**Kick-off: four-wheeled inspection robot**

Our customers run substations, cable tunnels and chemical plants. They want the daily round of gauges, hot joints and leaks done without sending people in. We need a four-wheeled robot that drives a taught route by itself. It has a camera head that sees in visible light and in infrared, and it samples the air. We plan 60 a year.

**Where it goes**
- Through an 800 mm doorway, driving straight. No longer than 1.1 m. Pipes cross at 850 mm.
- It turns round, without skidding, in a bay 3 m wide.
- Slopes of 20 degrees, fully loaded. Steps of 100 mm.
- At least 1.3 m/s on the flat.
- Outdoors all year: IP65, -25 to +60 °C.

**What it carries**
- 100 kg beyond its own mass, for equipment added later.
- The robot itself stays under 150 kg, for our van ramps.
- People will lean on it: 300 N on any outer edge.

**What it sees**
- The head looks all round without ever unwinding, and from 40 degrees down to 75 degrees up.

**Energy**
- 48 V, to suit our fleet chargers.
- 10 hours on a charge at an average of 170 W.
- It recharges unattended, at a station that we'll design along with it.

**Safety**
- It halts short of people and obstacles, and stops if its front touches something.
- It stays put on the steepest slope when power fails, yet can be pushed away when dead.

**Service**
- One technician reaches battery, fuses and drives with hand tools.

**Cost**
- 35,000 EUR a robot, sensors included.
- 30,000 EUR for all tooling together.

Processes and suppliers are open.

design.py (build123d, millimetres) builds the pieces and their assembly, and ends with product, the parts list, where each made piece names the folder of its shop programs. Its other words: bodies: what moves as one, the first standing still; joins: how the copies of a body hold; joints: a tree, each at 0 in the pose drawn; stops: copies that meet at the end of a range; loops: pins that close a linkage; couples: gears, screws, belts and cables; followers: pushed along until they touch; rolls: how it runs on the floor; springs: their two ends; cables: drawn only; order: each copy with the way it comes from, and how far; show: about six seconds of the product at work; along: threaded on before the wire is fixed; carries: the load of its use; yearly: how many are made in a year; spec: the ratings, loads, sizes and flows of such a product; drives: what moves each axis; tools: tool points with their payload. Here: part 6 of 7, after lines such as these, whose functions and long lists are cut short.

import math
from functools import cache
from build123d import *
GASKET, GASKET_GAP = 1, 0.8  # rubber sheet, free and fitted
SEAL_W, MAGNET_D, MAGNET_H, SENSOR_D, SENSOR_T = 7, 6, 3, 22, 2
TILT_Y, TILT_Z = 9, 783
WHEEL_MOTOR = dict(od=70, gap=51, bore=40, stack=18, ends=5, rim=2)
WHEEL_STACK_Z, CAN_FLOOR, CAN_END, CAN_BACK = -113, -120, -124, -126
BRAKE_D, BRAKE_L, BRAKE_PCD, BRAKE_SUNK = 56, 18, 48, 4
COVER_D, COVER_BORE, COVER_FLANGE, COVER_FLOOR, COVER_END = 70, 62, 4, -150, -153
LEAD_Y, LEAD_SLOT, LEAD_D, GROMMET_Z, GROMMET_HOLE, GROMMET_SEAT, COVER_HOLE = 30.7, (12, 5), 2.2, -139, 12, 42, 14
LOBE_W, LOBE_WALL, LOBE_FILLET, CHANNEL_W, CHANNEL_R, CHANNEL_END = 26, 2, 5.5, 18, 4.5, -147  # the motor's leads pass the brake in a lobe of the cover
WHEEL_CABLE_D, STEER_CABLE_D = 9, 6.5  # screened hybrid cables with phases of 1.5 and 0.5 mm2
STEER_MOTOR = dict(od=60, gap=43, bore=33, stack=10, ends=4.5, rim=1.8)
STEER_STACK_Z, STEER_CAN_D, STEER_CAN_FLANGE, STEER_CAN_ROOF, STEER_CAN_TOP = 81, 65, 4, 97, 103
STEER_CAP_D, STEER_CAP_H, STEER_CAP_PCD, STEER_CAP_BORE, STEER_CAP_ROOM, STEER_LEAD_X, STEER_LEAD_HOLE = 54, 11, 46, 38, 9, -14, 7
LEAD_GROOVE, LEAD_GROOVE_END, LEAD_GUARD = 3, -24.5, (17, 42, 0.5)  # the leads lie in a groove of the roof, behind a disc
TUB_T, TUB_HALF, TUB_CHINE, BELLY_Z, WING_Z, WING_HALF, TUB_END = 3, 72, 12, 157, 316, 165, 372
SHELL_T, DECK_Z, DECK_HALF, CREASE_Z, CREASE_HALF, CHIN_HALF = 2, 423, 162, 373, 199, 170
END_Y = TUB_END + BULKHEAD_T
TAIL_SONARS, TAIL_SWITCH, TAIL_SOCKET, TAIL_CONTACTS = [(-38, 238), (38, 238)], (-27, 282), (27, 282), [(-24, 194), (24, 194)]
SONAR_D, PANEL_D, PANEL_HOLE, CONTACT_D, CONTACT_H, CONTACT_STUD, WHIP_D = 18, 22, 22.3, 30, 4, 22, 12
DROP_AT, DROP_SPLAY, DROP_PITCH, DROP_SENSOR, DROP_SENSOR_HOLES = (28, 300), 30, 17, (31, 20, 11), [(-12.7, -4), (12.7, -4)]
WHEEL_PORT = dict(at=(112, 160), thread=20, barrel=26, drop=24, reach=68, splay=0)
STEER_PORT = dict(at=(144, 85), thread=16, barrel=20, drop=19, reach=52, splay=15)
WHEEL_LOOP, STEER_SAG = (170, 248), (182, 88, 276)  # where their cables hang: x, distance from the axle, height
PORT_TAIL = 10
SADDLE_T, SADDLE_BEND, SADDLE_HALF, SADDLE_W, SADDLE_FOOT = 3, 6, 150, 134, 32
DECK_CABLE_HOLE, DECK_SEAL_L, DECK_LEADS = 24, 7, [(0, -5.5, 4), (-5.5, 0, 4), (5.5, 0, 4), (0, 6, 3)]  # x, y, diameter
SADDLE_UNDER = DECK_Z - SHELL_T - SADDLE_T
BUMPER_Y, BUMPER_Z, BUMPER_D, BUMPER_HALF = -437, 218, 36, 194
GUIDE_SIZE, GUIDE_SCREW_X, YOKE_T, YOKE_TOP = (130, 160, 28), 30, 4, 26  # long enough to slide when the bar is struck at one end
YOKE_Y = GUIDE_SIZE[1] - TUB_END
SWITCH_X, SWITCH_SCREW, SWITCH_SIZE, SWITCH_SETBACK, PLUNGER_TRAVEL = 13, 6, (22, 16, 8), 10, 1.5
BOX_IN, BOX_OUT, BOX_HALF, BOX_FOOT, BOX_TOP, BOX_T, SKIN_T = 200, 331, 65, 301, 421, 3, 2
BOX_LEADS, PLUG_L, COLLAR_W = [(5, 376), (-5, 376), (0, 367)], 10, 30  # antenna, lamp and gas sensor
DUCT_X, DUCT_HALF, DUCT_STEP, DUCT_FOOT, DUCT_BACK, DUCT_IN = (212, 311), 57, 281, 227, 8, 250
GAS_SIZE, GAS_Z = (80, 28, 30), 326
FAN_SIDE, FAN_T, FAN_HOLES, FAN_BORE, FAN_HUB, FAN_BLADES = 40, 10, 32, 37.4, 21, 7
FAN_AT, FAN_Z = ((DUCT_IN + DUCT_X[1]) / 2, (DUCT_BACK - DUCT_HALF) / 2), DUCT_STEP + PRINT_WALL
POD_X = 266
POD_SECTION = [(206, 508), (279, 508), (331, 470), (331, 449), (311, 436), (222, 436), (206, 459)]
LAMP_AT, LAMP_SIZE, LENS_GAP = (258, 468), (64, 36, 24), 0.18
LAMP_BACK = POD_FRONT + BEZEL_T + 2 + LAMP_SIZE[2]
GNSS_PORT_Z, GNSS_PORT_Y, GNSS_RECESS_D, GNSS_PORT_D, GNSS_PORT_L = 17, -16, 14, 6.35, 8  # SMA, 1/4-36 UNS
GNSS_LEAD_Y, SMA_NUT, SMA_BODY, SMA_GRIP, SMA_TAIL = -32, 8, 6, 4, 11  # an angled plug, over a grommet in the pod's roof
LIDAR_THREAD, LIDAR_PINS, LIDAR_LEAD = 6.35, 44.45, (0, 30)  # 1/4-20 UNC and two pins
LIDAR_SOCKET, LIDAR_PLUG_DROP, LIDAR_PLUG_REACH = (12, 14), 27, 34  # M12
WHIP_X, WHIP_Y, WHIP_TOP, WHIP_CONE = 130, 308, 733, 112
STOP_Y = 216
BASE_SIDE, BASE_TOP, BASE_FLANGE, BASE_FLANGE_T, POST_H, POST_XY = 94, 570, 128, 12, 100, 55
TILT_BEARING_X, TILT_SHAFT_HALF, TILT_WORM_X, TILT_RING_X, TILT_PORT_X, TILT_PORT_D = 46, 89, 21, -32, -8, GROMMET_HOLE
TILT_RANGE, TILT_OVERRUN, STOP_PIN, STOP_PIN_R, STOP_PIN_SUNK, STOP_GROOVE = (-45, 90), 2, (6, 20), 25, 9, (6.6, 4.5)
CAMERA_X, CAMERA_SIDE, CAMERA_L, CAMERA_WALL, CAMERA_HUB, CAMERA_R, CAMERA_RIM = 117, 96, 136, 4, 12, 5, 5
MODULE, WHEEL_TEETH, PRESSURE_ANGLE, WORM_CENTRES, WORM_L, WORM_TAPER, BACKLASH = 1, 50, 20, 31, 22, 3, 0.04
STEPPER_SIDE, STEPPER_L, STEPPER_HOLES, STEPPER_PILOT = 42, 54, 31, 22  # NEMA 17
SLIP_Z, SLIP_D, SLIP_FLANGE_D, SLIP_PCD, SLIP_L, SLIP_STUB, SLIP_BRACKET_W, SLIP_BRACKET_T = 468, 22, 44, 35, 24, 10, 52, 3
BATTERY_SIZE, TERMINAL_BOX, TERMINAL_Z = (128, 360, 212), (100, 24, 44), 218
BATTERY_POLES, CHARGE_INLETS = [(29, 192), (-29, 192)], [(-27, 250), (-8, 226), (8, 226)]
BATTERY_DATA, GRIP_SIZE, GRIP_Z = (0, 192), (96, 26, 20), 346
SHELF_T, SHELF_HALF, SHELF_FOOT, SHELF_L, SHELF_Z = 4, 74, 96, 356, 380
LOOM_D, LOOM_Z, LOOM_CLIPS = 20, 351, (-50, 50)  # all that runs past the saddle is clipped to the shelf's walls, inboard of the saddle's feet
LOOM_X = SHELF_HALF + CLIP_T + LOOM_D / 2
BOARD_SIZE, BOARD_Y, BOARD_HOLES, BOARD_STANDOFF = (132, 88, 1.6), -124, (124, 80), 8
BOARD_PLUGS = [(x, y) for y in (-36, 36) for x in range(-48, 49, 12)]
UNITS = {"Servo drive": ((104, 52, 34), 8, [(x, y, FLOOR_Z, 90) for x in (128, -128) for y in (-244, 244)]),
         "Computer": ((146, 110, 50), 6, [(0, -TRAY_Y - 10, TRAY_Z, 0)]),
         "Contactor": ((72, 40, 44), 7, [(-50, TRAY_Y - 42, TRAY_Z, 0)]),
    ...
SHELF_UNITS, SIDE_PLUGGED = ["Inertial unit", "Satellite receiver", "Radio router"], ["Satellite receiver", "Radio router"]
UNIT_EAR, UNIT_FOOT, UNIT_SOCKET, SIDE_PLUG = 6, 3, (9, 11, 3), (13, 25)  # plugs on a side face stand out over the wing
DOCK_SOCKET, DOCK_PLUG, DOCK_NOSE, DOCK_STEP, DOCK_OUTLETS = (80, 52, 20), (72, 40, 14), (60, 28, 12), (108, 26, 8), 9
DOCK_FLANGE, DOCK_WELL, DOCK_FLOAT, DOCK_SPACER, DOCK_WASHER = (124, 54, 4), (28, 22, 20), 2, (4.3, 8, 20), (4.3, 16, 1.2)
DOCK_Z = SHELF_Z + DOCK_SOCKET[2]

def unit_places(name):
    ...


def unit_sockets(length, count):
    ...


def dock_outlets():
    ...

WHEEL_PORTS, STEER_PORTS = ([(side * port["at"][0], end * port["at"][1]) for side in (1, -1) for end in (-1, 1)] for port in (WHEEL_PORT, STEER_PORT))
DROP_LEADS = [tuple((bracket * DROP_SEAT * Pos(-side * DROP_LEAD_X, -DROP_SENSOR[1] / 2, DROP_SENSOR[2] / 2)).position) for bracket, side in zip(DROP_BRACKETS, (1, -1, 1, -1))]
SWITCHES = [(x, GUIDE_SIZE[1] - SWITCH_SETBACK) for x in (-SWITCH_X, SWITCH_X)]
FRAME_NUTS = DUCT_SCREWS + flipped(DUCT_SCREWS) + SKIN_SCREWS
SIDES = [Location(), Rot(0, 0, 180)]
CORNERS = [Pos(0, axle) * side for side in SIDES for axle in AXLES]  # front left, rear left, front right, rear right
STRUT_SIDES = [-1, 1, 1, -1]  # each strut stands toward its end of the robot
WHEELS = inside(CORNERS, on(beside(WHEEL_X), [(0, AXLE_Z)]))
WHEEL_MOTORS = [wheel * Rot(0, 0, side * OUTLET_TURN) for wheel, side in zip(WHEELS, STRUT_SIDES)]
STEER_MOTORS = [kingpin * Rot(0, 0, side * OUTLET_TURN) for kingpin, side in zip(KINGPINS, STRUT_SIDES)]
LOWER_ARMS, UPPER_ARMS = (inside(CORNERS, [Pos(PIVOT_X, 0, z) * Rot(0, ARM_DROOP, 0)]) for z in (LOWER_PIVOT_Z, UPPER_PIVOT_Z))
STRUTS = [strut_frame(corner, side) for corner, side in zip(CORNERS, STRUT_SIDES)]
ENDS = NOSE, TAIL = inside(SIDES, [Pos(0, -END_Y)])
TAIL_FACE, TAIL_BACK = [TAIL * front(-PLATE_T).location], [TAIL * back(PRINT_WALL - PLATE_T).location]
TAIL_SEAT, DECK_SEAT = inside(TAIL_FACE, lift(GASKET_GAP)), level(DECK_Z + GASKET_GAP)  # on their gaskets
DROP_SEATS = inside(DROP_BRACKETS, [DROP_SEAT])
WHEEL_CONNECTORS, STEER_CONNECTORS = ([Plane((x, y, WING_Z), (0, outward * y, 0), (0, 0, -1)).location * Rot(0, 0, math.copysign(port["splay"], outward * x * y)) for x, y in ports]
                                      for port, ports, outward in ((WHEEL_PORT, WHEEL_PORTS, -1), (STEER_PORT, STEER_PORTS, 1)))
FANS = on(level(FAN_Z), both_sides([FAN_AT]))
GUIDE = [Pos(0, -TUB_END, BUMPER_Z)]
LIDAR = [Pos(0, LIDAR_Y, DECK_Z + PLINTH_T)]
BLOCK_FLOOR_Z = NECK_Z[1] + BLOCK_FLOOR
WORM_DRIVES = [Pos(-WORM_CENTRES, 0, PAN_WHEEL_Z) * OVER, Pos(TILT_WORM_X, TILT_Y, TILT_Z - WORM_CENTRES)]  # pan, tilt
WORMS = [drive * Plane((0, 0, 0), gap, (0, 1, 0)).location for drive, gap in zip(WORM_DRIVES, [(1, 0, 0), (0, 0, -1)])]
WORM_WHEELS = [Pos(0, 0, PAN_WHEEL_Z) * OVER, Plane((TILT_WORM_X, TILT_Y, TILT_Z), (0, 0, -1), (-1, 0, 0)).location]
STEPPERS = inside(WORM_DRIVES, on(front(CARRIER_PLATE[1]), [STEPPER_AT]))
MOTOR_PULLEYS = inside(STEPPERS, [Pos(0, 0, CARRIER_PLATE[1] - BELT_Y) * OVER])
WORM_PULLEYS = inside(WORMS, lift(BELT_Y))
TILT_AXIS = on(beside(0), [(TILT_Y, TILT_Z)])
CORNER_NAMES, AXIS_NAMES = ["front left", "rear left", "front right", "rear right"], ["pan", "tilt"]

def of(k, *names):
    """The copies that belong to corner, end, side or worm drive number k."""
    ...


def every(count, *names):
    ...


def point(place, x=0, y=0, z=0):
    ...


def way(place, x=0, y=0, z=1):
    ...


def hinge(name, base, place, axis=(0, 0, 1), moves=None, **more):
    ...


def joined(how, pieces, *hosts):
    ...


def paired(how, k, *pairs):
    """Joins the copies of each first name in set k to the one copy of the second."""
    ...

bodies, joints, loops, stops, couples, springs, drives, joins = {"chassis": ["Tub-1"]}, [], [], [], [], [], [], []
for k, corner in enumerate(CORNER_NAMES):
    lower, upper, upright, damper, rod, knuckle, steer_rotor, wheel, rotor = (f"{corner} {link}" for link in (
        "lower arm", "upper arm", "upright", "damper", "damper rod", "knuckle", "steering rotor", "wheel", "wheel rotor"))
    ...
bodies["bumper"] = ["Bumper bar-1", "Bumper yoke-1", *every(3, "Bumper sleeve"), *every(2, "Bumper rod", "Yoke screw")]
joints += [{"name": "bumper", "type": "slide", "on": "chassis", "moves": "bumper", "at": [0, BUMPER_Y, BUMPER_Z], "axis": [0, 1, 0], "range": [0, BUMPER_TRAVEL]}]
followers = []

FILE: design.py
for k, (x, _) in enumerate(SWITCHES):  # at rest the yoke holds the plungers in
    plunger = f"switch plunger {k + 1}"
    bodies[plunger] = of(k, "Switch plunger")
    joints += [{"name": plunger, "type": "slide", "on": "chassis", "moves": plunger, "at": point(GUIDE[0], x, GUIDE_SIZE[1], (GUIDE_SIZE[2] + SWITCH_SIZE[2]) / 2),
                "axis": [0, 1, 0], "range": [0, PLUNGER_TRAVEL]}]
    followers += [{"joint": plunger, "between": [*of(k, "Switch plunger"), "Bumper yoke-1"], "toward": 1}]

WORM_FRAME = ["Worm carrier", "Carrier screw", "Worm bearing outer ring", "Worm shim", "Keeper plate", "Keeper screw", "Stepper", "Stepper screw", "Belt", "Encoder reader", "Reader screw"]
WORM_LOAD = ["Worm wheel", "Clutch hub", "Clutch ring", "Clutch circlip", "Clutch set screw", "Encoder ring"]
bodies["head"] = [*of(0, "Head block", "Pan spindle", "Shaft circlip", "Slip ring rotor", "Slip ring hose", "Carrier shim", "Head lid", "Lid gasket", *WORM_LOAD), *of(1, *WORM_FRAME), *every(4, "Neck screw"),
                  *every(6, "Lid screw"), *every(2, "Pan bearing inner ring", "Tilt bearing outer ring", "Tilt circlip", "Tilt seal")]
bodies["cameras"] = [*of(0, "Tilt shaft", "Port grommet", "Zoom camera", "Thermal camera", "Zoom face", "Thermal face", "Glass window", "Germanium window"), *of(1, *WORM_LOAD),
                     *every(4, "Shaft circlip")[1:], *every(2, "Tilt bearing inner ring", "Camera housing", "Camera back", "Spot lamp", "Shade pad", "Sunshade"),
                     *every(2, "Camera washer", "Camera key", "Camera nut", "Tilt stop pin"), *every(4, "Camera gasket", "Camera core screw", "Shade screw"), *every(16, "Face screw")]
joints += [hinge("pan", "chassis", Pos(0, 0, BASE_TOP), moves="head"), hinge("tilt", "head", TILT_AXIS[0], (0, 0, -1), "cameras", range=list(TILT_RANGE))]
for k, (axis, base, shaft) in enumerate(zip(AXIS_NAMES, ("chassis", "head"), ("Pan spindle-1", "Tilt shaft-1"))):
    worm, motor = f"{axis} worm", f"{axis} motor"
    bodies |= {worm: of(k, "Worm", "Worm bearing inner ring", "Worm pulley", "Worm pulley set screw"), motor: of(k, "Stepper shaft", "Motor pulley", "Motor pulley set screw")}
    joints += [hinge(worm, base, WORMS[k]), hinge(motor, base, STEPPERS[k], (0, 0, -1))]
    couples += [{"follows": worm, "drive": axis, "ratio": WHEEL_TEETH, "between": of(k, "Worm", "Worm wheel")},
                {"follows": motor, "drive": worm, "between": of(k, "Motor pulley", "Worm pulley"), "belt": of(k, "Belt")[0]}]
    drives += [{"joint": axis, "by": of(k, "Stepper", "Stepper shaft"), "rated": 4, "peak": 6, "speed": 40}]
    joins += paired("press", k, ("Worm bearing inner ring", "Worm")) + joined("glue", of(k, "Encoder ring"), shaft)
    joins += joined("press", of(k, "Clutch ring"), *of(k, "Clutch hub", "Worm wheel")) + paired("snap", k, ("Clutch circlip", "Clutch hub"))

joins += joined("weld", ["Front bulkhead-1", "Rear bulkhead-1"], "Tub-1")  # MAG fillets, inside
joins += joined("weld", every(2, "Guide pin"), "Tub-1")  # a sealing fillet round each spigot, under the wing
joins += joined("glue", every(2, "Edge seal"), "Tub-1") + joined("press", every(4, "Saddle nut", "Core nut", "Dock stud"), "Saddle-1")
joins += joined("press", every(20, "Floor stud") + every(8, "Belly stud") + every(4, "Belly grommet"), "Tub-1") + joined("press", every(4, "Guide bush"), "Bumper guide-1")
joins += joined("glue", [*every(4, "Shell rib"), *every(2, "Shell hoop", "Shell sill"), "Lidar plinth-1"], "Hull shell-1") + joined("press", ["Deck seal-1"], "Saddle-1") + joined("press", ["Port grommet-1"], "Tilt shaft-1")
joins += joined("glue", ["Core seal-1", "Cowl seal-1"], "Turret core-1") + joined("glue", ["Base seal-1"], "Pan base-1") + joined("glue", ["Tail seal-1"], "Tail plate-1")
joins += joined("glue", ["End seal-1"], "Front bulkhead-1") + joined("glue", ["End seal-2"], "Rear bulkhead-1")
joins += joined("press", every(2, "Bumper rod"), "Bumper bar-1") + joined("glue", every(3, "Bumper sleeve"), "Bumper bar-1")
joins += joined("press", every(2, "Lidar dowel"), "Lidar plinth-1")
joins += joined("press", every(4, "Cowl insert"), "Cowl-1")
joins += joined("press", every(2, "Pan bearing outer ring") + ["Pan seal-1"], "Pan base-1") + joined("glue", ["Slip ring hose-1"], "Pan spindle-1")
joins += joined("press", ["Slip ring hose-1"], "Slip ring rotor-1")
joins += joined("press", every(2, "Tilt bearing outer ring", "Tilt seal"), "Head block-1")
joins += joined("snap", every(2, "Pan circlip"), "Pan base-1") + joined("snap", every(2, "Tilt circlip"), "Head block-1")
joins += joined("press", ["Strip grommet-1"], "Front bulkhead-1") + joined("press", ["Strip grommet-2"], "Rear bulkhead-1")
joins += joined("glue", every(2, "Pan bearing inner ring"), "Pan spindle-1") + joined("glue", every(2, "Tilt bearing inner ring"), "Tilt shaft-1")  # retaining compound
joins += joined("snap", ["Shaft circlip-1"], "Pan spindle-1") + joined("snap", every(4, "Shaft circlip")[1:], "Tilt shaft-1")
joins += joined("glue", ["Glass window-1", *every(2, "Spot lamp")], "Zoom face-1") + joined("glue", ["Germanium window-1"], "Thermal face-1")
for k, (plate, pod, duct, fan) in enumerate((("Nose plate-1", "Left pod-1", "Left duct-1", "left fan"), ("Tail plate-1", "Right pod-1", "Right duct-1", "right fan"))):
    bodies[fan] = of(k, "Fan rotor")
    joints += [hinge(fan, "chassis", FANS[k])]
    joins += paired("glue", k, ("Light strip", "Mask"), ("Light bar tape", "Mask"), ("Light bar", "Light bar tape"), ("Lamp lens", "Bezel"))
    joins += paired("press", k, ("Tilt stop pin", "Camera housing"), ("Arm seal", "Box arm"))
    joins += paired("glue", k, ("Arm collar", "Box arm")) + paired("press", k, ("Frame nut", "Box frame")) + joined("glue", of(k, "Bezel"), pod) + joined("press", of(k, "Pod grommet"), pod)
    joins += paired("weld", k, ("Box rib", "Box frame"))  # MAG stitches to roof, wall and floor
    joins += joined("press", of(k, "Plate insert"), plate) + joined("press", of(k, "Pod insert"), pod) + joined("press", of(k, "Fan insert"), duct)

# ================================================================ order of assembly
ABOVE, BELOW, AHEAD, BEHIND, LEFT, RIGHT = [0, 0, 1], [0, 0, -1], [0, -1, 0], [0, 1, 0], [1, 0, 0], [-1, 0, 0]


def put(copies, origin=None, travel=40):
    return [{"put": copies, **({"from": origin, "travel": travel} if origin else {})}]


def led(copies, *moves):
    """Copies whose way in turns a corner."""
    return [{"put": copies, "path": [[distance * value for value in direction] for direction, distance in moves]}]


def built(name, steps, origin, travel):
    """A group that is built on the bench and then put in."""
    return [{"group": name, "steps": steps}, *put([f"@{name}"], origin, travel)]


def against(direction):
    return [-value for value in direction]


def from_both_sides(copies, first, travel):
    """Copies that come by turns from one side and from the other."""
    return put(copies[::2], first, travel) + put(copies[1::2], against(first), travel)


def knuckle_steps(k, out):
    """The dowel is pressed into the bare knuckle, down to an anvil that backs the roof through the kingpin's seat."""
    rings = list(zip(of(k, "Wheel bearing inner ring"), of(k, "Wheel bearing outer ring")))
    return (put(of(k, "Knuckle")) + put(of(k, "Steering dowel"), ABOVE, 20) + put(list(rings[1]), out) + put(list(rings[0]), out)
            + put(of(k, "Wheel circlip"), out, 20) + put(of(k, "Wheel seal"), out, 20) + put(of(k, "Output ring"), ABOVE, 10))


def wheel_drive_steps(k, out):
    """A rotor's bearings are pressed onto its shaft by their inner rings, and slide into their seats by hand."""
    inward, corner = against(out), CORNER_NAMES[k]
    rotor = put(of(k, "Wheel rotor shaft")) + put(of(k, "Wheel rotor"), out, 50) + put(of(k, "Wheel magnet"), inward, 10)
    rotor += put(of(k, "Sun bearing inner ring", "Sun bearing outer ring"), out, 25) + put(of(k, "Rotor bearing inner ring", "Rotor bearing outer ring"), inward, 35)
    motor = (put(of(k, "Motor can")) + put(of(k, "Wheel stator"), out) + built(f"{corner} rotor", rotor, out, 70)
             + put(of(k, "Brake body", "Brake disc"), inward, 30) + put(of(k, "Brake screw"), inward, 30))
    cover = put(of(k, "Drive cover")) + put(of(k, "Wheel encoder"), out) + put(of(k, "Drive grommet"), way(WHEEL_MOTORS[k], 0, 1, 0), 20)
    return (put(of(k, "Hub"), out, 70) + put(of(k, "Hub nut"), inward, 50) + put(of(k, "Reducer housing", "Reducer carrier", "Reducer sun"), inward, 50)
            + put(of(k, "Sun wave washer"), inward, 15) + built(f"{corner} motor", motor, inward, 30) + built(f"{corner} cover", cover, inward, 30) + put(of(k, "Drive screw"), inward, 85))


def upright_steps(k, out):
    corner, along = CORNER_NAMES[k], way(CORNERS[k], 0, 1, 0)
    wave = put(of(k, "Strain wave housing", "Strain wave output", "Wave generator"))
    rotor = put(of(k, "Steering shaft")) + put(of(k, "Steering rotor"), BELOW) + put(of(k, "Steering magnet"), ABOVE, 10)
    rotor += put(of(k, "Generator bearing inner ring", "Generator bearing outer ring"), BELOW, 25) + put(of(k, "Steering bearing inner ring", "Steering bearing outer ring"), ABOVE, 20)
    cap = put(of(k, "Encoder cap")) + put(of(k, "Steering encoder"), BELOW, 15) + put(of(k, "Cap grommet"), BELOW, 15)
    motor = (put(of(k, "Steering can")) + put(of(k, "Steering stator"), BELOW, 30) + put(of(k, "Lead guard"), BELOW, 30)
             + built(f"{corner} steering shaft", rotor, BELOW, 45) + built(f"{corner} cap", cap, ABOVE, 15) + put(of(k, "Encoder cap screw"), ABOVE, 20))
    return (put(of(k, "Upright")) + built(f"{corner} hub carrier", knuckle_steps(k, out), out, 100) + built(f"{corner} wave unit", wave, ABOVE, 45) + put(of(k, "Output screw"), BELOW, 135)
            + put(of(k, "Kingpin"), BELOW, 45) + put(of(k, "Kingpin seal"), BELOW, 35) + put(of(k, "Kingpin bearing inner ring", "Kingpin bearing outer ring"), BELOW, 30)
            + put(of(k, "Kingpin circlip"), BELOW, 20) + put(of(k, "Kingpin cap"), BELOW, 15)
            + put(of(k, "Generator wave washer"), ABOVE, 15) + built(f"{corner} steering motor", motor, ABOVE, 25) + put(of(k, "Steering screw"), ABOVE, 60)
            + wheel_drive_steps(k, out) + from_both_sides(of(k, "Lock screw"), along, 30) + from_both_sides(of(k, "Lock nut"), along, 20))


def corner_steps(k):
    corner, out, along = CORNER_NAMES[k], way(CORNERS[k], 1, 0, 0), way(CORNERS[k], 0, 1, 0)
    end, down = way(CORNERS[k], 0, STRUT_SIDES[k], 0), way(STRUTS[k], z=-1)
    bracket = put(of(k, "Corner bracket")) + put(of(k, "Strut boss"), against(end), 15) + put(of(k, "Bracket pin"), against(out), 15)
    bracket += from_both_sides(of(k, "Cheek bush"), against(along), 15)
    strut = put(of(k, "Damper body", "Damper rod")) + put(of(k, "Road spring"), down, 160) + put(of(k, "Preload ring"), down, 70)
    steps = ([{"group": f"{corner} bracket", "steps": bracket}] + led([f"@{corner} bracket"], (out, 12), (BELOW, 200)) + put(of(k, "Bracket screw"), out, 110)
             + led(of(k, "Bracket nut"), (against(out), 25), (against(end), 148), (ABOVE, 200)))
    for tier in ("Lower", "Upper"):
        arm = put(of(k, f"{tier} wishbone")) + from_both_sides(of(k, f"{tier} bush"), against(along), 25)
        steps += built(f"{corner} {tier.lower()} wishbone", arm, way(LOWER_ARMS[k], 1, 0, 0), 120) + from_both_sides(of(k, f"{tier} pivot"), along, 40)
    return (steps + built(f"{corner} steering unit", upright_steps(k, out), out, 160) + from_both_sides(of(k, "Upright pivot"), along, 45)
            + built(f"{corner} strut", strut, end, 50) + put(of(k, "Strut foot pivot", "Strut top pivot"), end, 50))


def end_steps(k):
    out, plate = way(ENDS[k], 0, -1, 0), ("Nose plate-1", "Tail plate-1")[k]
    mask = put(of(k, "Mask")) + put(of(k, "Light strip"), out, 20) + put(of(k, "Light bar tape"), out, 20) + put(of(k, "Light bar"), out, 20)
    steps = put([plate]) + put(of(k, "Plate insert"), against(out), 20)
    if k:
        steps += (put(["Tail seal-1"], against(out), 20) + put([*every(2, "Sonar gasket", "Contact ring"), *every(3, "Panel gasket"), "Release gasket-1"], out, 10)
                  + put([*every(2, "Sonar", "Charge contact"), *of(0, "Key switch", "Charging socket", "Reset button", "Release socket")], out, 60)
                  + put([*every(2, "Sonar nut", "Contact washer"), *every(3, "Panel nut"), "Release nut-1"], against(out), 60))
        for copies in (every(4, "Contact nut")[::2], every(2, "Contact lug"), every(2, "Contact lock washer"), every(4, "Contact nut")[1::2]):
            steps += put(copies, against(out), 60)
    return (put(of(k, "Strip grommet"), against(out), 20) + built(f"mask {k + 1}", mask, out, 40) + put(of(k, "Mask screw"), against(out), 25)
            + put(of(k, "End seal"), ABOVE, 120) + built(f"end plate {k + 1}", steps, out, 60)
            + led(of(k, "Plate washer"), (against(out), 200), (ABOVE, 280)) + led(of(k, "Plate screw"), (against(out), 200), (ABOVE, 280)))


def drop_sensor_steps(k):
    up = way(DROP_SEATS[k])
    sensor = put(of(k, "Drop bracket")) + put(of(k, "Drop sensor"), up, 30) + put(of(k, "Drop sensor screw"), against(up), 20)
    return built(f"drop sensor {k + 1}", sensor, BELOW, 60) + put(of(k, "Belly nut"), BELOW, 60)


def tub_steps():
    guide = put(["Bumper guide-1"]) + put(of(0, "Bumper switch", "Switch plunger"), ABOVE, 20) + put(of(1, "Bumper switch", "Switch plunger"), ABOVE, 20)
    guide += (put(every(4, "Switch screw"), ABOVE, 30) + put(every(2, "Guide bush"), AHEAD, 25) + put(every(4, "Guide bush")[2:], BEHIND, 25)
              + put(every(2, "Rod ring"), AHEAD, 10))
    return (put(["Tub-1"]) + put(every(2, "Guide pin"), ABOVE, 20) + put(every(20, "Floor stud"), BELOW, 20) + put(every(8, "Belly stud") + every(4, "Belly grommet"), ABOVE, 180)
            + put(["Vent plug-1"], BELOW, 20) + put(["Vent nut-1"], ABOVE, 20)
            + put(["Front bulkhead-1"], AHEAD, 20) + put(["Rear bulkhead-1"], BEHIND, 20) + built("guide", guide, ABOVE, 240) + put(every(2, "Guide screw"), AHEAD, 30)
            + put(every(4, "Wheel connector", "Steering connector"), BELOW, 200) + put(every(4, "Wheel connector nut", "Steering connector nut"), ABOVE, 120)
            + [step for k in range(4) for step in corner_steps(k) + drop_sensor_steps(k)])


def bumper_steps():
    bar = (put(["Bumper bar-1"]) + put(["Bumper sleeve-2"], LEFT, 240) + put(["Bumper sleeve-1"], RIGHT, 100) + put(["Bumper sleeve-3"], LEFT, 100)
           + put(every(2, "Bumper rod"), BEHIND) + put(every(2, "Bumper spring"), BEHIND, 90))
    return built("bumper bar", bar, AHEAD, 70) + led(["Bumper yoke-1"], (BEHIND, 30), (ABOVE, 240)) + put(every(2, "Yoke screw"), BEHIND, 25)


def electrics_steps():
    units = [copy for name, (_, _, places) in UNITS.items() for copy in every(len(places), name)]
    return (put(["Battery-1"], ABOVE, 280) + put(every(4, "Sealing washer"), BELOW, 10) + put(every(4, "Battery screw"), BELOW, 30) + put(["Shelf-1", "Front tray-1", "Rear tray-1"], ABOVE, 120)
            + put(units[:4], ABOVE, 120) + put(every(20, "Floor nut"), ABOVE, 120) + put([*units[4:], "Dock socket-1"], ABOVE, 120)
            + put(every(2 * len(units[4:]), "Unit screw") + every(2, "Dock screw"), ABOVE, 120)
            + put(every(4, "Board standoff"), ABOVE, 60) + put(["Control board-1"], ABOVE, 60) + put(every(4, "Board screw"), ABOVE, 60)
            + [step for k, out in enumerate((LEFT, RIGHT)) for name in ("Loom clip", "Clip screw") for step in put(of(k, name), out, 100)] + put(every(2, "Edge seal"), ABOVE, 120))


def shell_steps():
    saddle = put(["Saddle-1"]) + put(every(4, "Saddle nut", "Dock stud"), ABOVE, 35) + put(every(4, "Core nut"), BELOW, 15)
    plinth = put(["Lidar plinth-1"]) + put([*every(2, "Lidar dowel"), "Lidar ring-1"], ABOVE, 20)
    shell = (put(["Hull shell-1"]) + led(["Shell sill-1"], (RIGHT, 25), (BELOW, 40)) + led(["Shell sill-2"], (LEFT, 25), (BELOW, 40))
             + put(every(2, "Shell rib"), AHEAD, 20) + put(every(4, "Shell rib")[2:], BEHIND, 20) + put(every(2, "Shell hoop"), BELOW, 120)
             + built("plinth", plinth, ABOVE, 20) + put(of(0, "Lidar base", "Lidar window", "Lidar cap"), ABOVE) + put(["Lidar screw-1", "Lidar plug-1"], BELOW, 130)
             + put([*every(2, "Whip gasket"), "Panel gasket-4"], ABOVE, 10) + put(every(2, "Whip antenna"), ABOVE, 30) + put(["Stop button-1", "Stop button head-1"], ABOVE, 60) + put([*every(2, "Whip nut"), "Panel nut-4"], BELOW, 130))
    return (saddle + built("hull", shell, ABOVE, 140) + put(["Deck seal-1"], ABOVE, 20)
            + put(every(2, "Deck rail"), ABOVE, 20) + put(every(4, "Rail screw"), BELOW, 120))


def side_steps(k):
    out, (pod, duct) = way(SIDES[k], 1, 0, 0), (f"{('Left', 'Right')[k]} {piece}-1" for piece in ("pod", "duct"))
    bezel = put(of(k, "Bezel")) + put(of(k, "Lamp lens"), AHEAD, 15)
    shoulder = (put([pod]) + put(of(k, "Pod insert"), BELOW, 20) + put(of(k, "Pod grommet"), ABOVE, 10) + put(of(k, "Satellite antenna"), ABOVE, 20) + put(of(k, "Antenna bolt"), BELOW, 100)
                + put(of(k, "Antenna plug"), AHEAD, 20) + put(of(k, "Headlamp"), AHEAD, 50) + put(of(k, "Lamp screw"), BELOW, 25) + built(f"bezel {k + 1}", bezel, AHEAD, 20))
    arm = put(of(k, "Box arm")) + put(of(k, "Arm collar", "Arm seal"), out)
    nuts = of(k, "Frame nut")
    box = put(of(k, "Box frame")) + put(nuts[:len(FRAME_NUTS)], ABOVE, 15) + put(nuts[len(FRAME_NUTS):], against(out), 15) + put(of(k, "Box rib"), out, 130)
    fan = put([duct]) + put(of(k, "Fan insert"), ABOVE, 30) + put(of(k, "Fan frame", "Fan rotor"), ABOVE, 30) + put(of(k, "Fan screw"), ABOVE, 30)
    return (built(f"box arm {k + 1}", arm, out, 200) + put(of(k, "Arm screw"), against(out), 30) + built(f"box {k + 1}", box, out, 150) + put(of(k, "Box screw"), out, 200) + put(of(k, "Pod neck"), ABOVE)
            + built(f"pod {k + 1}", shoulder, ABOVE, 60) + put(of(k, "Pod screw"), BELOW, 160) + put(of(k, "Gas sensor"), out, 140) + put(of(k, "Gas sensor screw"), out, 140)
            + put(of(k, "Box skin"), out, 150) + put(of(k, "Skin screw"), BELOW, 20) + built(f"duct {k + 1}", fan, BELOW, 40) + put(of(k, "Duct screw"), BELOW, 90))


def worm_drive_steps(k):
    worm = put(of(k, "Worm"))
    for rings, origin in zip(zip(of(k, "Worm bearing inner ring"), of(k, "Worm bearing outer ring")), (AHEAD, BEHIND)):
        worm += put(list(rings), origin)
    aside = way(WORM_DRIVES[k])
    return (put(of(k, "Worm carrier")) + put(of(k, "Worm pulley"), aside, 60) + put(of(k, "Worm shim"), AHEAD, 60) + built(f"{AXIS_NAMES[k]} worm shaft", worm, AHEAD, 90)
            + put(of(k, "Keeper plate"), AHEAD, 10) + put(of(k, "Keeper screw"), AHEAD, 20)
            + put(of(k, "Worm pulley set screw"), way(WORM_PULLEYS[k], 0, 1, 0), 12) + put(of(k, "Motor pulley"), aside, 50) + put(of(k, "Stepper", "Stepper shaft"), BEHIND)
            + put(of(k, "Stepper screw"), AHEAD, 12) + put(of(k, "Motor pulley set screw"), way(MOTOR_PULLEYS[k], 0, 1, 0), 12)
            + [{"put": of(k, "Belt"), "in_place": "wound"}])  # the endless belt is walked over the flanges


def clutch_steps(k):
    """Pressed together and tested for its slipping torque on the bench."""
    return put(of(k, "Clutch hub")) + [step for name in ("Clutch ring", "Worm wheel", "Clutch circlip") for step in put(of(k, name), way(WORM_WHEELS[k]), 25)]

def pan_steps():
    slip = (put(["Slip ring bracket-1"]) + put(["Slip ring body-1", "Slip ring rotor-1"], ABOVE, 80) + put(every(3, "Slip ring screw"), ABOVE, 60)
            + put(["Encoder reader-1"], RIGHT, 8) + put(of(0, "Reader screw"), RIGHT, 14) + put(["Slip ring hose-1"], ABOVE, 60))
    return (put(["Pan base-1"]) + put(["Base seal-1"], ABOVE, 50) + put(["Pan circlip-1"], BELOW, 20) + put(["Pan circlip-2"], ABOVE, 30)
            + put(of(0, "Pan bearing inner ring", "Pan bearing outer ring"), BELOW, 20) + put(of(1, "Pan bearing inner ring", "Pan bearing outer ring"), ABOVE, 30)
            + put(["Pan seal-1"], ABOVE, 20) + put(["Pan spindle-1"], ABOVE, 95) + put(["Shaft circlip-1"], BELOW, 50) + built("pan wheel", clutch_steps(0), BELOW, 40)
            + put(["Clutch set screw-1"], LEFT, 60) + put(["Encoder ring-1"], BELOW, 20) + built("pan drive", worm_drive_steps(0), RIGHT, 5) + put(of(0, "Carrier screw"), BELOW, 60)
            + built("slip ring", slip, BELOW, 60) + put(every(2, "Slip bracket screw"), BELOW, 90)
            + built("cowl", put(["Cowl-1"]) + put(every(4, "Cowl insert"), BELOW, 80), ABOVE, 270) + put(every(4, "Cowl screw"), BELOW, 90) + put(every(4, "Head post"), BELOW, 30))


def head_steps():
    """The head is built on the bench with its cowl and posts. Four screws under the saddle free it, and its pan drive lies open from below."""
    core = put(["Turret core-1"]) + put(["Core seal-1"], BELOW, 20) + put(["Cowl seal-1"], ABOVE, 60)
    head = (pan_steps() + put(["Head block-1"], ABOVE, 20) + put(every(4, "Neck screw"), ABOVE, 110) + put(["Encoder reader-2"], ABOVE, 100) + put(of(1, "Reader screw"), ABOVE, 100)
            + put(["Carrier shim-1"], ABOVE, 100) + built("tilt drive", worm_drive_steps(1), ABOVE, 100) + put(of(1, "Carrier screw"), ABOVE, 100)
            + built("tilt wheel", clutch_steps(1), ABOVE, 80) + put(["Encoder ring-2"], ABOVE, 80)
            + put(["Tilt shaft-1"], LEFT, 160) + put(["Shaft circlip-4"], LEFT, 60) + put(["Clutch set screw-2"], ABOVE, 60) + led(["Port grommet-1"], (BELOW, 10), (AHEAD, 24), (ABOVE, 90))
            + [step for k, out in enumerate((LEFT, RIGHT)) for step in put([f"Shaft circlip-{k + 2}"], out, 50)
               + put(of(k, "Tilt bearing inner ring", "Tilt bearing outer ring"), out, 50) + put(of(k, "Tilt circlip"), out) + put(of(k, "Tilt seal"), out)]
            + put(["Lid gasket-1"], ABOVE, 20) + put(["Head lid-1"], ABOVE, 20) + put(every(6, "Lid screw"), ABOVE, 20) + camera_steps(0) + camera_steps(1))
    return (built("turret core", core, ABOVE, 130) + put(every(4, "Core screw"), ABOVE, 140) + built("head", head, ABOVE, 130) + put(every(4, "Base screw"), BELOW, 120)
            + put(every(4, "Dock spacer", "Dock spring"), BELOW, 120) + put(["Dock plug-1"], BELOW, 120) + put(every(4, "Dock washer"), BELOW, 120) + put(every(4, "Dock nut"), BELOW, 120))


def camera_steps(k):
    out, (core, face, window) = (LEFT, RIGHT)[k], (("Zoom camera-1", "Zoom face-1", "Glass window-1"), ("Thermal camera-1", "Thermal face-1", "Germanium window-1"))[k]
    housing = put(of(k, "Camera housing")) + put(of(k, "Tilt stop pin"), against(out), 15)
    glazed = put([face]) + put([window], AHEAD, 10) + (put(every(2, "Spot lamp"), BEHIND, 15) if k == 0 else [])
    return (put(of(k, "Camera washer"), out, 30) + put(of(k, "Camera key"), ABOVE, 20) + built(f"housing {k + 1}", housing, out, 30)
            + led(of(k, "Camera nut"), (out, 15), (BEHIND, 100)) + put([core], BEHIND, 150) + put(of(k, "Camera core screw"), ABOVE, 20)
            + put(of(k, "Camera gasket"), AHEAD, 20) + put(of(k + 2, "Camera gasket"), BEHIND, 20) + built(f"face {k + 1}", glazed, AHEAD, 25)
            + put(of(k, "Face screw"), AHEAD, 20) + put(of(k, "Camera back"), BEHIND, 20) + put(of(k + 2, "Face screw"), BEHIND, 20)
            + put(of(k, "Shade pad"), ABOVE, 20) + put(of(k, "Sunshade"), ABOVE, 45) + put(of(k, "Shade screw"), ABOVE, 20))


def wheel_steps(k):
    out = way(WHEELS[k])
    wheel = put(of(k, "Rim")) + [{"put": of(k, "Tyre"), "in_place": "poured"}] + put(of(k, "Hub cap"), out, 20)
    return built(f"{CORNER_NAMES[k]} road wheel", wheel, out, 70) + put(of(k, "Wheel screw"), out, 45)


# The upper body is one unit. Eight screws under the wings free it, its docking connector parts, and battery, fuses, drives and board lie open.
upper_body = shell_steps() + side_steps(0) + side_steps(1) + head_steps()
order = (tub_steps() + end_steps(0) + end_steps(1) + bumper_steps() + electrics_steps() + built("upper body", upper_body, ABOVE, 220)
         + put(every(8, "Sealing washer")[4:], BELOW, 30) + put(every(4, "Saddle screw"), BELOW, 30)
         + put(every(4, "Hoop washer"), BELOW, 220) + put(every(4, "Hoop screw"), BELOW, 220)
         + [step for k in range(4) for step in wheel_steps(k)])

# ================================================================ cables
BEND, FLEX_BEND = 3.2, 5  # a cable's bend radius, in diameters: where it lies still, and in a wheel's loop
DRIVE_SOCKETS = ["48 V link", "48 V", "steering", "wheel", "CAN link", "stop link", "CAN", "stop"]  # from the robot's middle outward
TOP_RUN = SADDLE_UNDER - 4  # the upper body's leads run above all that stays in the tub
DOCK_ENTRY = DOCK_Z + DOCK_PLUG[2] - 4


def cable(d, *runs, finish="black rubber", bend=BEND):
    """Runs (body, corners) follow one another; each corner is rounded."""
    corners = [(body, Vector(*corner)) for body, points in runs for corner in points]
    corners = [corner for corner, last in zip(corners, [None, *corners]) if not last or (corner[1] - last[1]).length > 0.01]
    ways = [(b - a).normalized() for (_, a), (_, b) in zip(corners, corners[1:])]
    through = [(*corners[0], ways[0])]
    for (body, corner), before, after in zip(corners[1:], ways, ways[1:]):
        setback = bend * d * math.tan(math.radians(before.get_angle(after)) / 2)
        through += [(body, corner - before * setback, before), (body, corner + after * setback, after)] if setback > 0.1 else [(body, corner, before)]
    through += [(*corners[-1], ways[-1])]
    return {"d": d, "finish": finish, "through": [[body, [round(v, 2) for v in at], [round(v, 4) for v in heading]] for body, at, heading in through]}


def over(start, end, height, lane):
    """Up from one end, across to a lane, along it under the deck, across and down to the other end."""
    (x0, y0, _), (x1, y1, _) = start[-1], end[-1]
    return [*start, (x0, y0, height), *([] if lane is None else [(lane, y0, height), (lane, y1, height)]), (x1, y1, height), *end[::-1]]


def harness(d, start, end, height, lane, finish="black rubber"):
    return cable(d, ("chassis", over(start, end, height, lane)), finish=finish)


def loomed(d, spot, fore, aft, finish="black rubber"):
    """Through the clips beside the shelf. spot: its side, and its place in the bundle. An end is (lead, height, lane, the y at which it joins the loom)."""
    side, out, up = spot
    ahead, behind = (over(lead, [(side * (LOOM_X + out), y, LOOM_Z + up)], height, lane) for lead, height, lane, y in (fore, aft))
    return cable(d, ("chassis", ahead + behind[::-1]), finish=finish)


def socket(name, number, copy=0):
    (length, width, height), count, _ = UNITS[name]
    place, (x, _) = unit_places(name)[copy], unit_sockets(length, count)[number]
    if name in SIDE_PLUGGED:
        return [point(place, x, -width / 2 - SIDE_PLUG[1] - lead, height / 2) for lead in (0, 4 * BEND)]
    return [point(place, x, 0, height + UNIT_SOCKET[2])]


def dock(number):
    return [(*dock_outlets()[number], SHELF_Z + DOCK_STEP[2] + UNIT_SOCKET[2])]


def plug(number, aside=0):
    """J1 to J18 of the control board."""
    x, y = BOARD_PLUGS[number - 1]
    return [(x + aside, BOARD_Y + y, SHELF_Z + BOARD_STANDOFF + BOARD_SIZE[2])]


def drive_socket(k, use):
    return socket("Servo drive", DRIVE_SOCKETS.index(use) if k % 2 else -1 - DRIVE_SOCKETS.index(use), k)


def motor_port(ports, k):
    return [(*ports[k], WING_Z + PORT_TAIL)]


def supply_link(k):
    """From front drive k to the rear one, at the bottom of the loom."""
    x, y, z = drive_socket(k, "48 V link")[0]
    half = [(x, y, z), (x, y, z + 30), (x, y + 48, z + 30), (math.copysign(LOOM_X + 3, x), LOOM_CLIPS[0] - 40, LOOM_Z - 4.5)]
    return cable(9, ("chassis", half + [(x, -y, z) for x, y, z in half[::-1]]))


def steering_lead(k):
    """Round the outside of the wheel's lead, to its connector."""
    (x, y, z), port = drive_socket(k, "steering")[0], motor_port(STEER_PORTS, k)
    return harness(STEER_CABLE_D, [(x, y, z), (x, y, z + 22), (x + math.copysign(21, x), y - math.copysign(24, y), z + 22)], port, z + 22, None)


def from_tail(spot, depth, *more, seat=TAIL_SEAT):
    return [point(seat[0], *spot, -depth), *more]


def box_lead(side, lead, *device):
    """From a side box or pod in through the box arm, up the saddle's wall and under its top to the docking plug."""
    (y, z), rise, entry = BOX_LEADS[lead], SADDLE_HALF - (14, 14, 22)[lead], DOCK_PLUG[0] / 2
    way_in = [*device, (device[-1][0], y, z), (rise, y, z), (rise, y, TOP_RUN), (entry + 30, y, TOP_RUN), (entry + 8, y, DOCK_ENTRY), (entry, y, DOCK_ENTRY)]
    return cable(3, ("chassis", [(side * x, *rest) for x, *rest in way_in]))


def into_dock(x, end):
    """The last of a lead that runs along the deck into the plug's front or rear."""
    face = DOCK_PLUG[1] / 2
    return [(x, end * (face + 16), TOP_RUN), (x, end * (face + 4), DOCK_ENTRY), (x, end * face, DOCK_ENTRY)]


def whip_lead(side):
    x, y, low = WHIP_X - 30, 64, TOP_RUN - 16
    way_in = [(WHIP_X, WHIP_Y, DECK_Z + GASKET_GAP - 14), (WHIP_X, WHIP_Y, low), (x, WHIP_Y, low), (x, WHIP_Y - 20, low), (x, WHIP_Y - 50, TOP_RUN), (x, y, TOP_RUN), (28, y, TOP_RUN), *into_dock(28, 1)]
    return cable(3, ("chassis", [(side * x, *rest) for x, *rest in way_in]))


def aerial_lead(unit, number, y, wider):
    """From the docking socket's side, round to a plug beside the shelf."""
    plug_end, (x, far, z) = socket(unit, number)
    x, start = x + math.copysign(wider, x), math.copysign(DOCK_SOCKET[0] / 2, x)
    return cable(3, ("chassis", [(start, y, z), (x, y, z), (x, far, z), plug_end]))


def from_switch(side):
    return [(side * SWITCH_X, YOKE_Y - 10, SWITCH_TOP), (side * SWITCH_X, YOKE_Y - 10, 296), (side * (SWITCH_X + 12), -198, 296)]


def from_drop_sensor(k, *more):
    (x, y, z), side = DROP_LEADS[k], (1, -1)[k % 2]
    return [point(DROP_SEATS[k], -side * DROP_SENSOR[0] / 2, -DROP_SENSOR[1] / 2, DROP_SENSOR[2] / 2), (x, y, z), (x, y, more[0][2]), *more]


def corner_cables(k):
    """From the connectors under the wing, with a loop for the steering and a sag for the springs; then the leads inside both drives.

    The single leads of a wheel's motor, brake and encoder run unbroken through a screened hose to its plug, and the cover slides along them."""
    corner, side, motor, steering = CORNER_NAMES[k], STRUT_SIDES[k], WHEEL_MOTORS[k], STEER_MOTORS[k]
    upright, knuckle = f"{corner} upright", f"{corner} knuckle"

    def at(frame, *spots):
        return [point(frame, *spot) for spot in spots]

    def toward_middle(x, distance, z):
        return point(CORNERS[k], x, -side * distance, z)

    hose, groove = GROMMET_SEAT - LOBE_WALL, STEER_CAN_ROOF + LEAD_GROOVE / 2
    outlet, cap_z, coils = GROMMET_SEAT + 16, STEER_CAN_TOP + STEER_CAP_ROOM / 2, STEER_STACK_Z + STEER_MOTOR["stack"] + STEER_MOTOR["ends"]
    (bow, loop), level_run = WHEEL_LOOP, point(motor, 0, outlet)[2]
    wheel_plug, steer_plug = (at(places[k], (port["reach"], 0, port["drop"])) for places, port in ((WHEEL_CONNECTORS, WHEEL_PORT), (STEER_CONNECTORS, STEER_PORT)))
    return [cable(WHEEL_CABLE_D, ("chassis", [*wheel_plug, toward_middle(WHEEL_PORT["at"][0], loop, wheel_plug[0][2])]),
                  (knuckle, [toward_middle(bow, loop, level_run), *at(motor, (0, outlet, GROMMET_Z), (0, hose, GROMMET_Z))]), bend=FLEX_BEND),
            *[cable(LEAD_D, (knuckle, at(motor, (way * x, LEAD_Y, WHEEL_STACK_Z - WHEEL_MOTOR["ends"]), (way * x, LEAD_Y, GROMMET_Z + z), (way * gathered, hose, GROMMET_Z + z))))
              for x, gathered, z in ((1.2, 1.2, 2), (3.6, 2.6, 0)) for way in (1, -1)],
            cable(1.6, (knuckle, at(motor, (0, BRAKE_D / 2, GROMMET_Z), (0, hose, GROMMET_Z)))),
            cable(1, (knuckle, at(motor, (0, SENSOR_D / 2, COVER_FLOOR + 0.6), (0, BRAKE_D / 2 - 1, COVER_FLOOR + 0.6), (0, LEAD_Y + 4, GROMMET_Z - 2), (0, hose, GROMMET_Z - 2)))),
            cable(STEER_CABLE_D, ("chassis", [*steer_plug, *at(STEER_CONNECTORS[k], (STEER_PORT["reach"] + 12, 0, STEER_PORT["drop"])), toward_middle(*STEER_SAG)]),
                  (upright, at(steering, (-STEER_CAP_D / 2 - 14, 0, cap_z), (-STEER_CAP_BORE / 2, 0, cap_z)))),
            *[cable(1.4, (upright, at(steering, (-STEER_CAP_BORE / 2, y, cap_z), (STEER_LEAD_X, y, cap_z), (STEER_LEAD_X, y, groove), (LEAD_GROOVE_END + 1, y, groove), (LEAD_GROOVE_END - 2, y, coils))))
              for y in (-1.6, 0, 1.6)],
            cable(1, (upright, at(steering, (-STEER_CAP_BORE / 2, 0, STEER_CAN_TOP + STEER_CAP_ROOM - 0.6), (-SENSOR_D / 2, 0, STEER_CAN_TOP + STEER_CAP_ROOM - 0.6))))]


def camera_cable(side, reach):
    """From the slip ring up the spindle, round a loop that takes the tilt, and out along the tilt shaft."""
    port, x = TILT_PORT_X + 2 * side, 3 * side
    return cable(2.5, ("head", [(x, -2, SLIP_Z + SLIP_STUB), (x, -2, BLOCK_FLOOR_Z + 9), (x, -21 + side, BLOCK_FLOOR_Z + 13 + 2 * side)]),
                 ("cameras", [(port - 16, -18, TILT_Z - 26 + 2 * side), (port, TILT_Y, TILT_Z - 21), (port, TILT_Y, TILT_Z), (side * (CAMERA_X - reach), TILT_Y, TILT_Z)]))


*POLES, GAUGE = [[(x, y, TERMINAL_Z + TERMINAL_BOX[2] + UNIT_SOCKET[2])] for x, y in (*BATTERY_POLES, BATTERY_DATA)]
INLETS = [(x, BATTERY_SIZE[1] / 2 + TERMINAL_BOX[1] + UNIT_SOCKET[2], z) for x, z in CHARGE_INLETS]
GAS_FACE, FAN_LEAD_Y = BOX_IN + BOX_T + GAS_SIZE[2] + UNIT_SOCKET[2], unit_sockets(GAS_SIZE[0], 3)[0][0]
LIDAR_PLUG_END = point(LIDAR[0], LIDAR_LEAD[0], LIDAR_LEAD[1] + LIDAR_PLUG_REACH, -LIDAR_PLUG_DROP)
STEPPER_ENDS = [point(place, z=-40) for place in STEPPERS]
WELL_FLOOR, ANTENNA_PLUG_END = DOCK_Z + DOCK_PLUG[2] - DOCK_WELL[2], POD_SECTION[0][1] + GNSS_PORT_Z - SMA_TAIL
SLIP_END, STRIP_Y, SWITCH_TOP = SLIP_Z - SLIP_L, END_Y + 4, BUMPER_Z + GUIDE_SIZE[2] / 2 + SWITCH_SIZE[2]

# 48 V, 50 A: battery, main fuse, contactor, then a pair of 6 mm2 down each side to the rear and front servo drives. The precharge relay (3 A fuse) fills
#   their capacitors through 22 ohm before the contactor closes. Each drive feeds its corner's wheel motor (11 A, 25 A peak), 24 V brake (0.4 A) and
#   encoder by one cable, and its steering motor (4 A, 7 A peak) and encoder by another; both are plugged under the wing.
# 48 V, 15 A: main fuse, key switch, both converters, and back to the contactor's return bar. The charging socket and the two docking contacts go to
#   the battery's protection board, which keeps them dead until a charger is on. Its gauge reports charge, current and temperature on the drives' CAN.
# 24 V A, 6 A: left converter to computer and router. The computer powers the lidar, and the router the satellite receiver, over Ethernet.
#   Each camera has its own Ethernet channel through the slip ring, and its own port on the computer.
# 24 V B, 6 A: right converter to the safety relay and the control board (J10), where each outlet has its own fuse. The board feeds the drives' logic
#   over CAN (J1, J9), the inertial unit (J15), gas sensors with their fans (J11, J18), sonars (J3, J8), drop sensors (J4, J7), headlamps (J12, J17),
#   light strips (J5, J6), and through the slip ring both cameras and the spot lamps (J13). J2 is the computer's serial line.
# 24 V motors, 1 A: from J16 through the safety relay's contacts and back to J16; then to the pan stepper (J14) and the tilt stepper (J13), with their encoders.
# Stop: the button and both bumper switches are closed circuits into the safety relay. It cuts the 24 V motor rail at once, and has the drives brake with the
#   steering held. After 0.5 s it takes their torque and their brakes' 24 V by the stop cables, and drops the contactor, whose mirror contact it reads.
#   The reset button starts it again. After the bumper alone, it frees the drives for reverse at 0.1 m/s until the bar is clear.
#   The protective stop is the lidar's: it slows the robot to 0.3 m/s within 1 m of anything, and halts it 0.3 m short. The bumper is a feeler for posts
#   and low things between the tyres, at which it stops in 15 mm of its 18. It stands only 3 mm ahead of the tyres, and is no guard against a wall.
# Head: where the taught route passes under pipes, the cameras are held level. Tilted, they would reach 876 mm.
#   On a dead robot, 24 V at the release socket go by a core of the stop cables and a diode in each drive to the brakes, and it can be pushed
#   for as long as the button in the release lead is held.
# Small plugs and ties are not drawn, and a cable of several cores is one line
cables = [
    *[lead for k in range(4) for lead in corner_cables(k)],
    *[box_lead(side, 0, (POD_X, GNSS_LEAD_Y, ANTENNA_PLUG_END), (POD_X, GNSS_LEAD_Y, 485), (POD_X, BOX_LEADS[0][0], 455)) for side in (1, -1)],
    *[box_lead(side, 1, (LAMP_AT[0], LAMP_BACK, LAMP_AT[1]), (LAMP_AT[0], -5, LAMP_AT[1])) for side in (1, -1)],
    *[box_lead(side, 2, (GAS_FACE, 0, GAS_Z), (GAS_FACE + 16, 0, GAS_Z)) for side in (1, -1)],
    *[cable(1.3, ("chassis", [(side * x, FAN_LEAD_Y + y, z) for x, z in ((FAN_AT[0] - FAN_SIDE / 2, FAN_Z + 5), (DUCT_IN, FAN_Z + 5), (DUCT_IN, GAS_Z), (GAS_FACE, GAS_Z))]), finish=colour)
      for side in (1, -1) for y, colour in ((-1, "red rubber"), (1, "black rubber"))],
    whip_lead(1), whip_lead(-1),
    cable(3.5, ("chassis", [LIDAR_PLUG_END, (0, -226, LIDAR_PLUG_END[2]), (0, -200, TOP_RUN), *into_dock(0, -1)]), finish="blue rubber"),
    cable(2.5, ("chassis", [(0, STOP_Y - PANEL_D / 2, TOP_RUN - 6), (0, 195, TOP_RUN - 6), (0, 175, TOP_RUN), *into_dock(0, 1)])),
    *[cable(d, ("chassis", [(x, y, SLIP_END), (x, y, WELL_FLOOR)]), finish="blue rubber" if x else "black rubber") for x, y, d in DECK_LEADS[:3]],
    cable(3, ("chassis", [(*STEPPER_ENDS[0][:2], STEPPER_ENDS[0][2] - STEPPER_SIDE / 2), (*STEPPER_ENDS[0][:2], SLIP_END - 8), (*DECK_LEADS[3][:2], SLIP_END - 8), (*DECK_LEADS[3][:2], WELL_FLOOR)])),
    aerial_lead("Satellite receiver", 2, 3, 0), aerial_lead("Satellite receiver", 1, -3, 6), aerial_lead("Radio router", 0, 3, 0), aerial_lead("Radio router", 1, -3, 6),
    cable(5, ("chassis", from_tail(TAIL_SOCKET, 36, (INLETS[0][0], 320, TAIL_SOCKET[1]), (INLETS[0][0], 250, INLETS[0][2]), INLETS[0]))),
    *[cable(3.5, ("chassis", from_tail(contact, CONTACT_STUD, (-contact[0], 330, contact[1]), (-contact[0], 250, inlet[2]), (inlet[0], 225, inlet[2]), inlet, seat=TAIL_FACE)), finish=colour)
      for contact, inlet, colour in zip(TAIL_CONTACTS, INLETS[:0:-1], ("red rubber", "black rubber"))],
    harness(9, socket("Contactor", 4), drive_socket(1, "48 V"), 401, None),
    harness(9, socket("Contactor", 0), drive_socket(3, "48 V"), 401, None),
    supply_link(0), supply_link(2), *[steering_lead(k) for k in range(4)],
    harness(WHEEL_CABLE_D, drive_socket(0, "wheel"), motor_port(WHEEL_PORTS, 0), 386, None),
    harness(WHEEL_CABLE_D, drive_socket(1, "wheel"), motor_port(WHEEL_PORTS, 1), 404, None),
    harness(WHEEL_CABLE_D, drive_socket(2, "wheel"), motor_port(WHEEL_PORTS, 2), 386, None),
    harness(WHEEL_CABLE_D, drive_socket(3, "wheel"), motor_port(WHEEL_PORTS, 3), 405, None),
    harness(6, POLES[0], socket("Main fuse", 1), 386, None, "red rubber"),
    harness(6, POLES[1], socket("Contactor", 2), 392, None),
    harness(6, socket("Main fuse", 0), socket("Contactor", 5), 392, None, "red rubber"),
    harness(2.5, socket("Main fuse", 3), socket("Precharge relay", 2), 362, None, "red rubber"),
    harness(2.5, socket("Precharge relay", 0), socket("Contactor", 6), 380, 12, "red rubber"),
    harness(4.5, from_tail((TAIL_SWITCH[0] - 4, TAIL_SWITCH[1]), 42, (44, 196, TAIL_SWITCH[1])), socket("Main fuse", 2), 370, 80),
    harness(4.5, from_tail((TAIL_SWITCH[0] + 4, TAIL_SWITCH[1]), 42, (-TAIL_SWITCH[0] - 4, 270, TAIL_SWITCH[1]), (-18, 200, TAIL_SWITCH[1])), socket("Converter", 3), 376, None),
    harness(4.5, socket("Converter", 2), socket("Converter", 0, 1), 374, None),
    harness(4.5, socket("Converter", 1, 1), socket("Contactor", 3), 392, None),
    harness(3.5, socket("Computer", 0), dock(0), 411, None, "blue rubber"),
    harness(3.5, socket("Computer", 3), dock(5), 413, None, "blue rubber"),
    harness(3.5, socket("Computer", 4), dock(6), 412, 60, "blue rubber"),
    harness(3, socket("Radio router", 3), socket("Satellite receiver", 0), 411, None, "blue rubber"),
    harness(3, dock(1), plug(11), 401, None),
    harness(3, dock(2), plug(12), 401, None),
    harness(3, dock(3), plug(13), 401, None),
    harness(3, dock(4), plug(14), 401, None),
    harness(3, dock(7), plug(17), 401, None),
    harness(3, dock(8), plug(18), 401, None),
    harness(3, socket("Converter", 3, 1), socket("Radio router", 4), 370, None),
    harness(3, socket("Converter", 0), socket("Safety relay", 1), 368, None),
    harness(3, socket("Safety relay", 9), socket("Contactor", 1), 390, None),
    harness(2.5, socket("Safety relay", 8), socket("Precharge relay", 1), 394, 76),
    harness(3, socket("Safety relay", 10), drive_socket(1, "stop"), 366, None),
    harness(3, socket("Safety relay", 0), drive_socket(3, "stop"), 366, None),
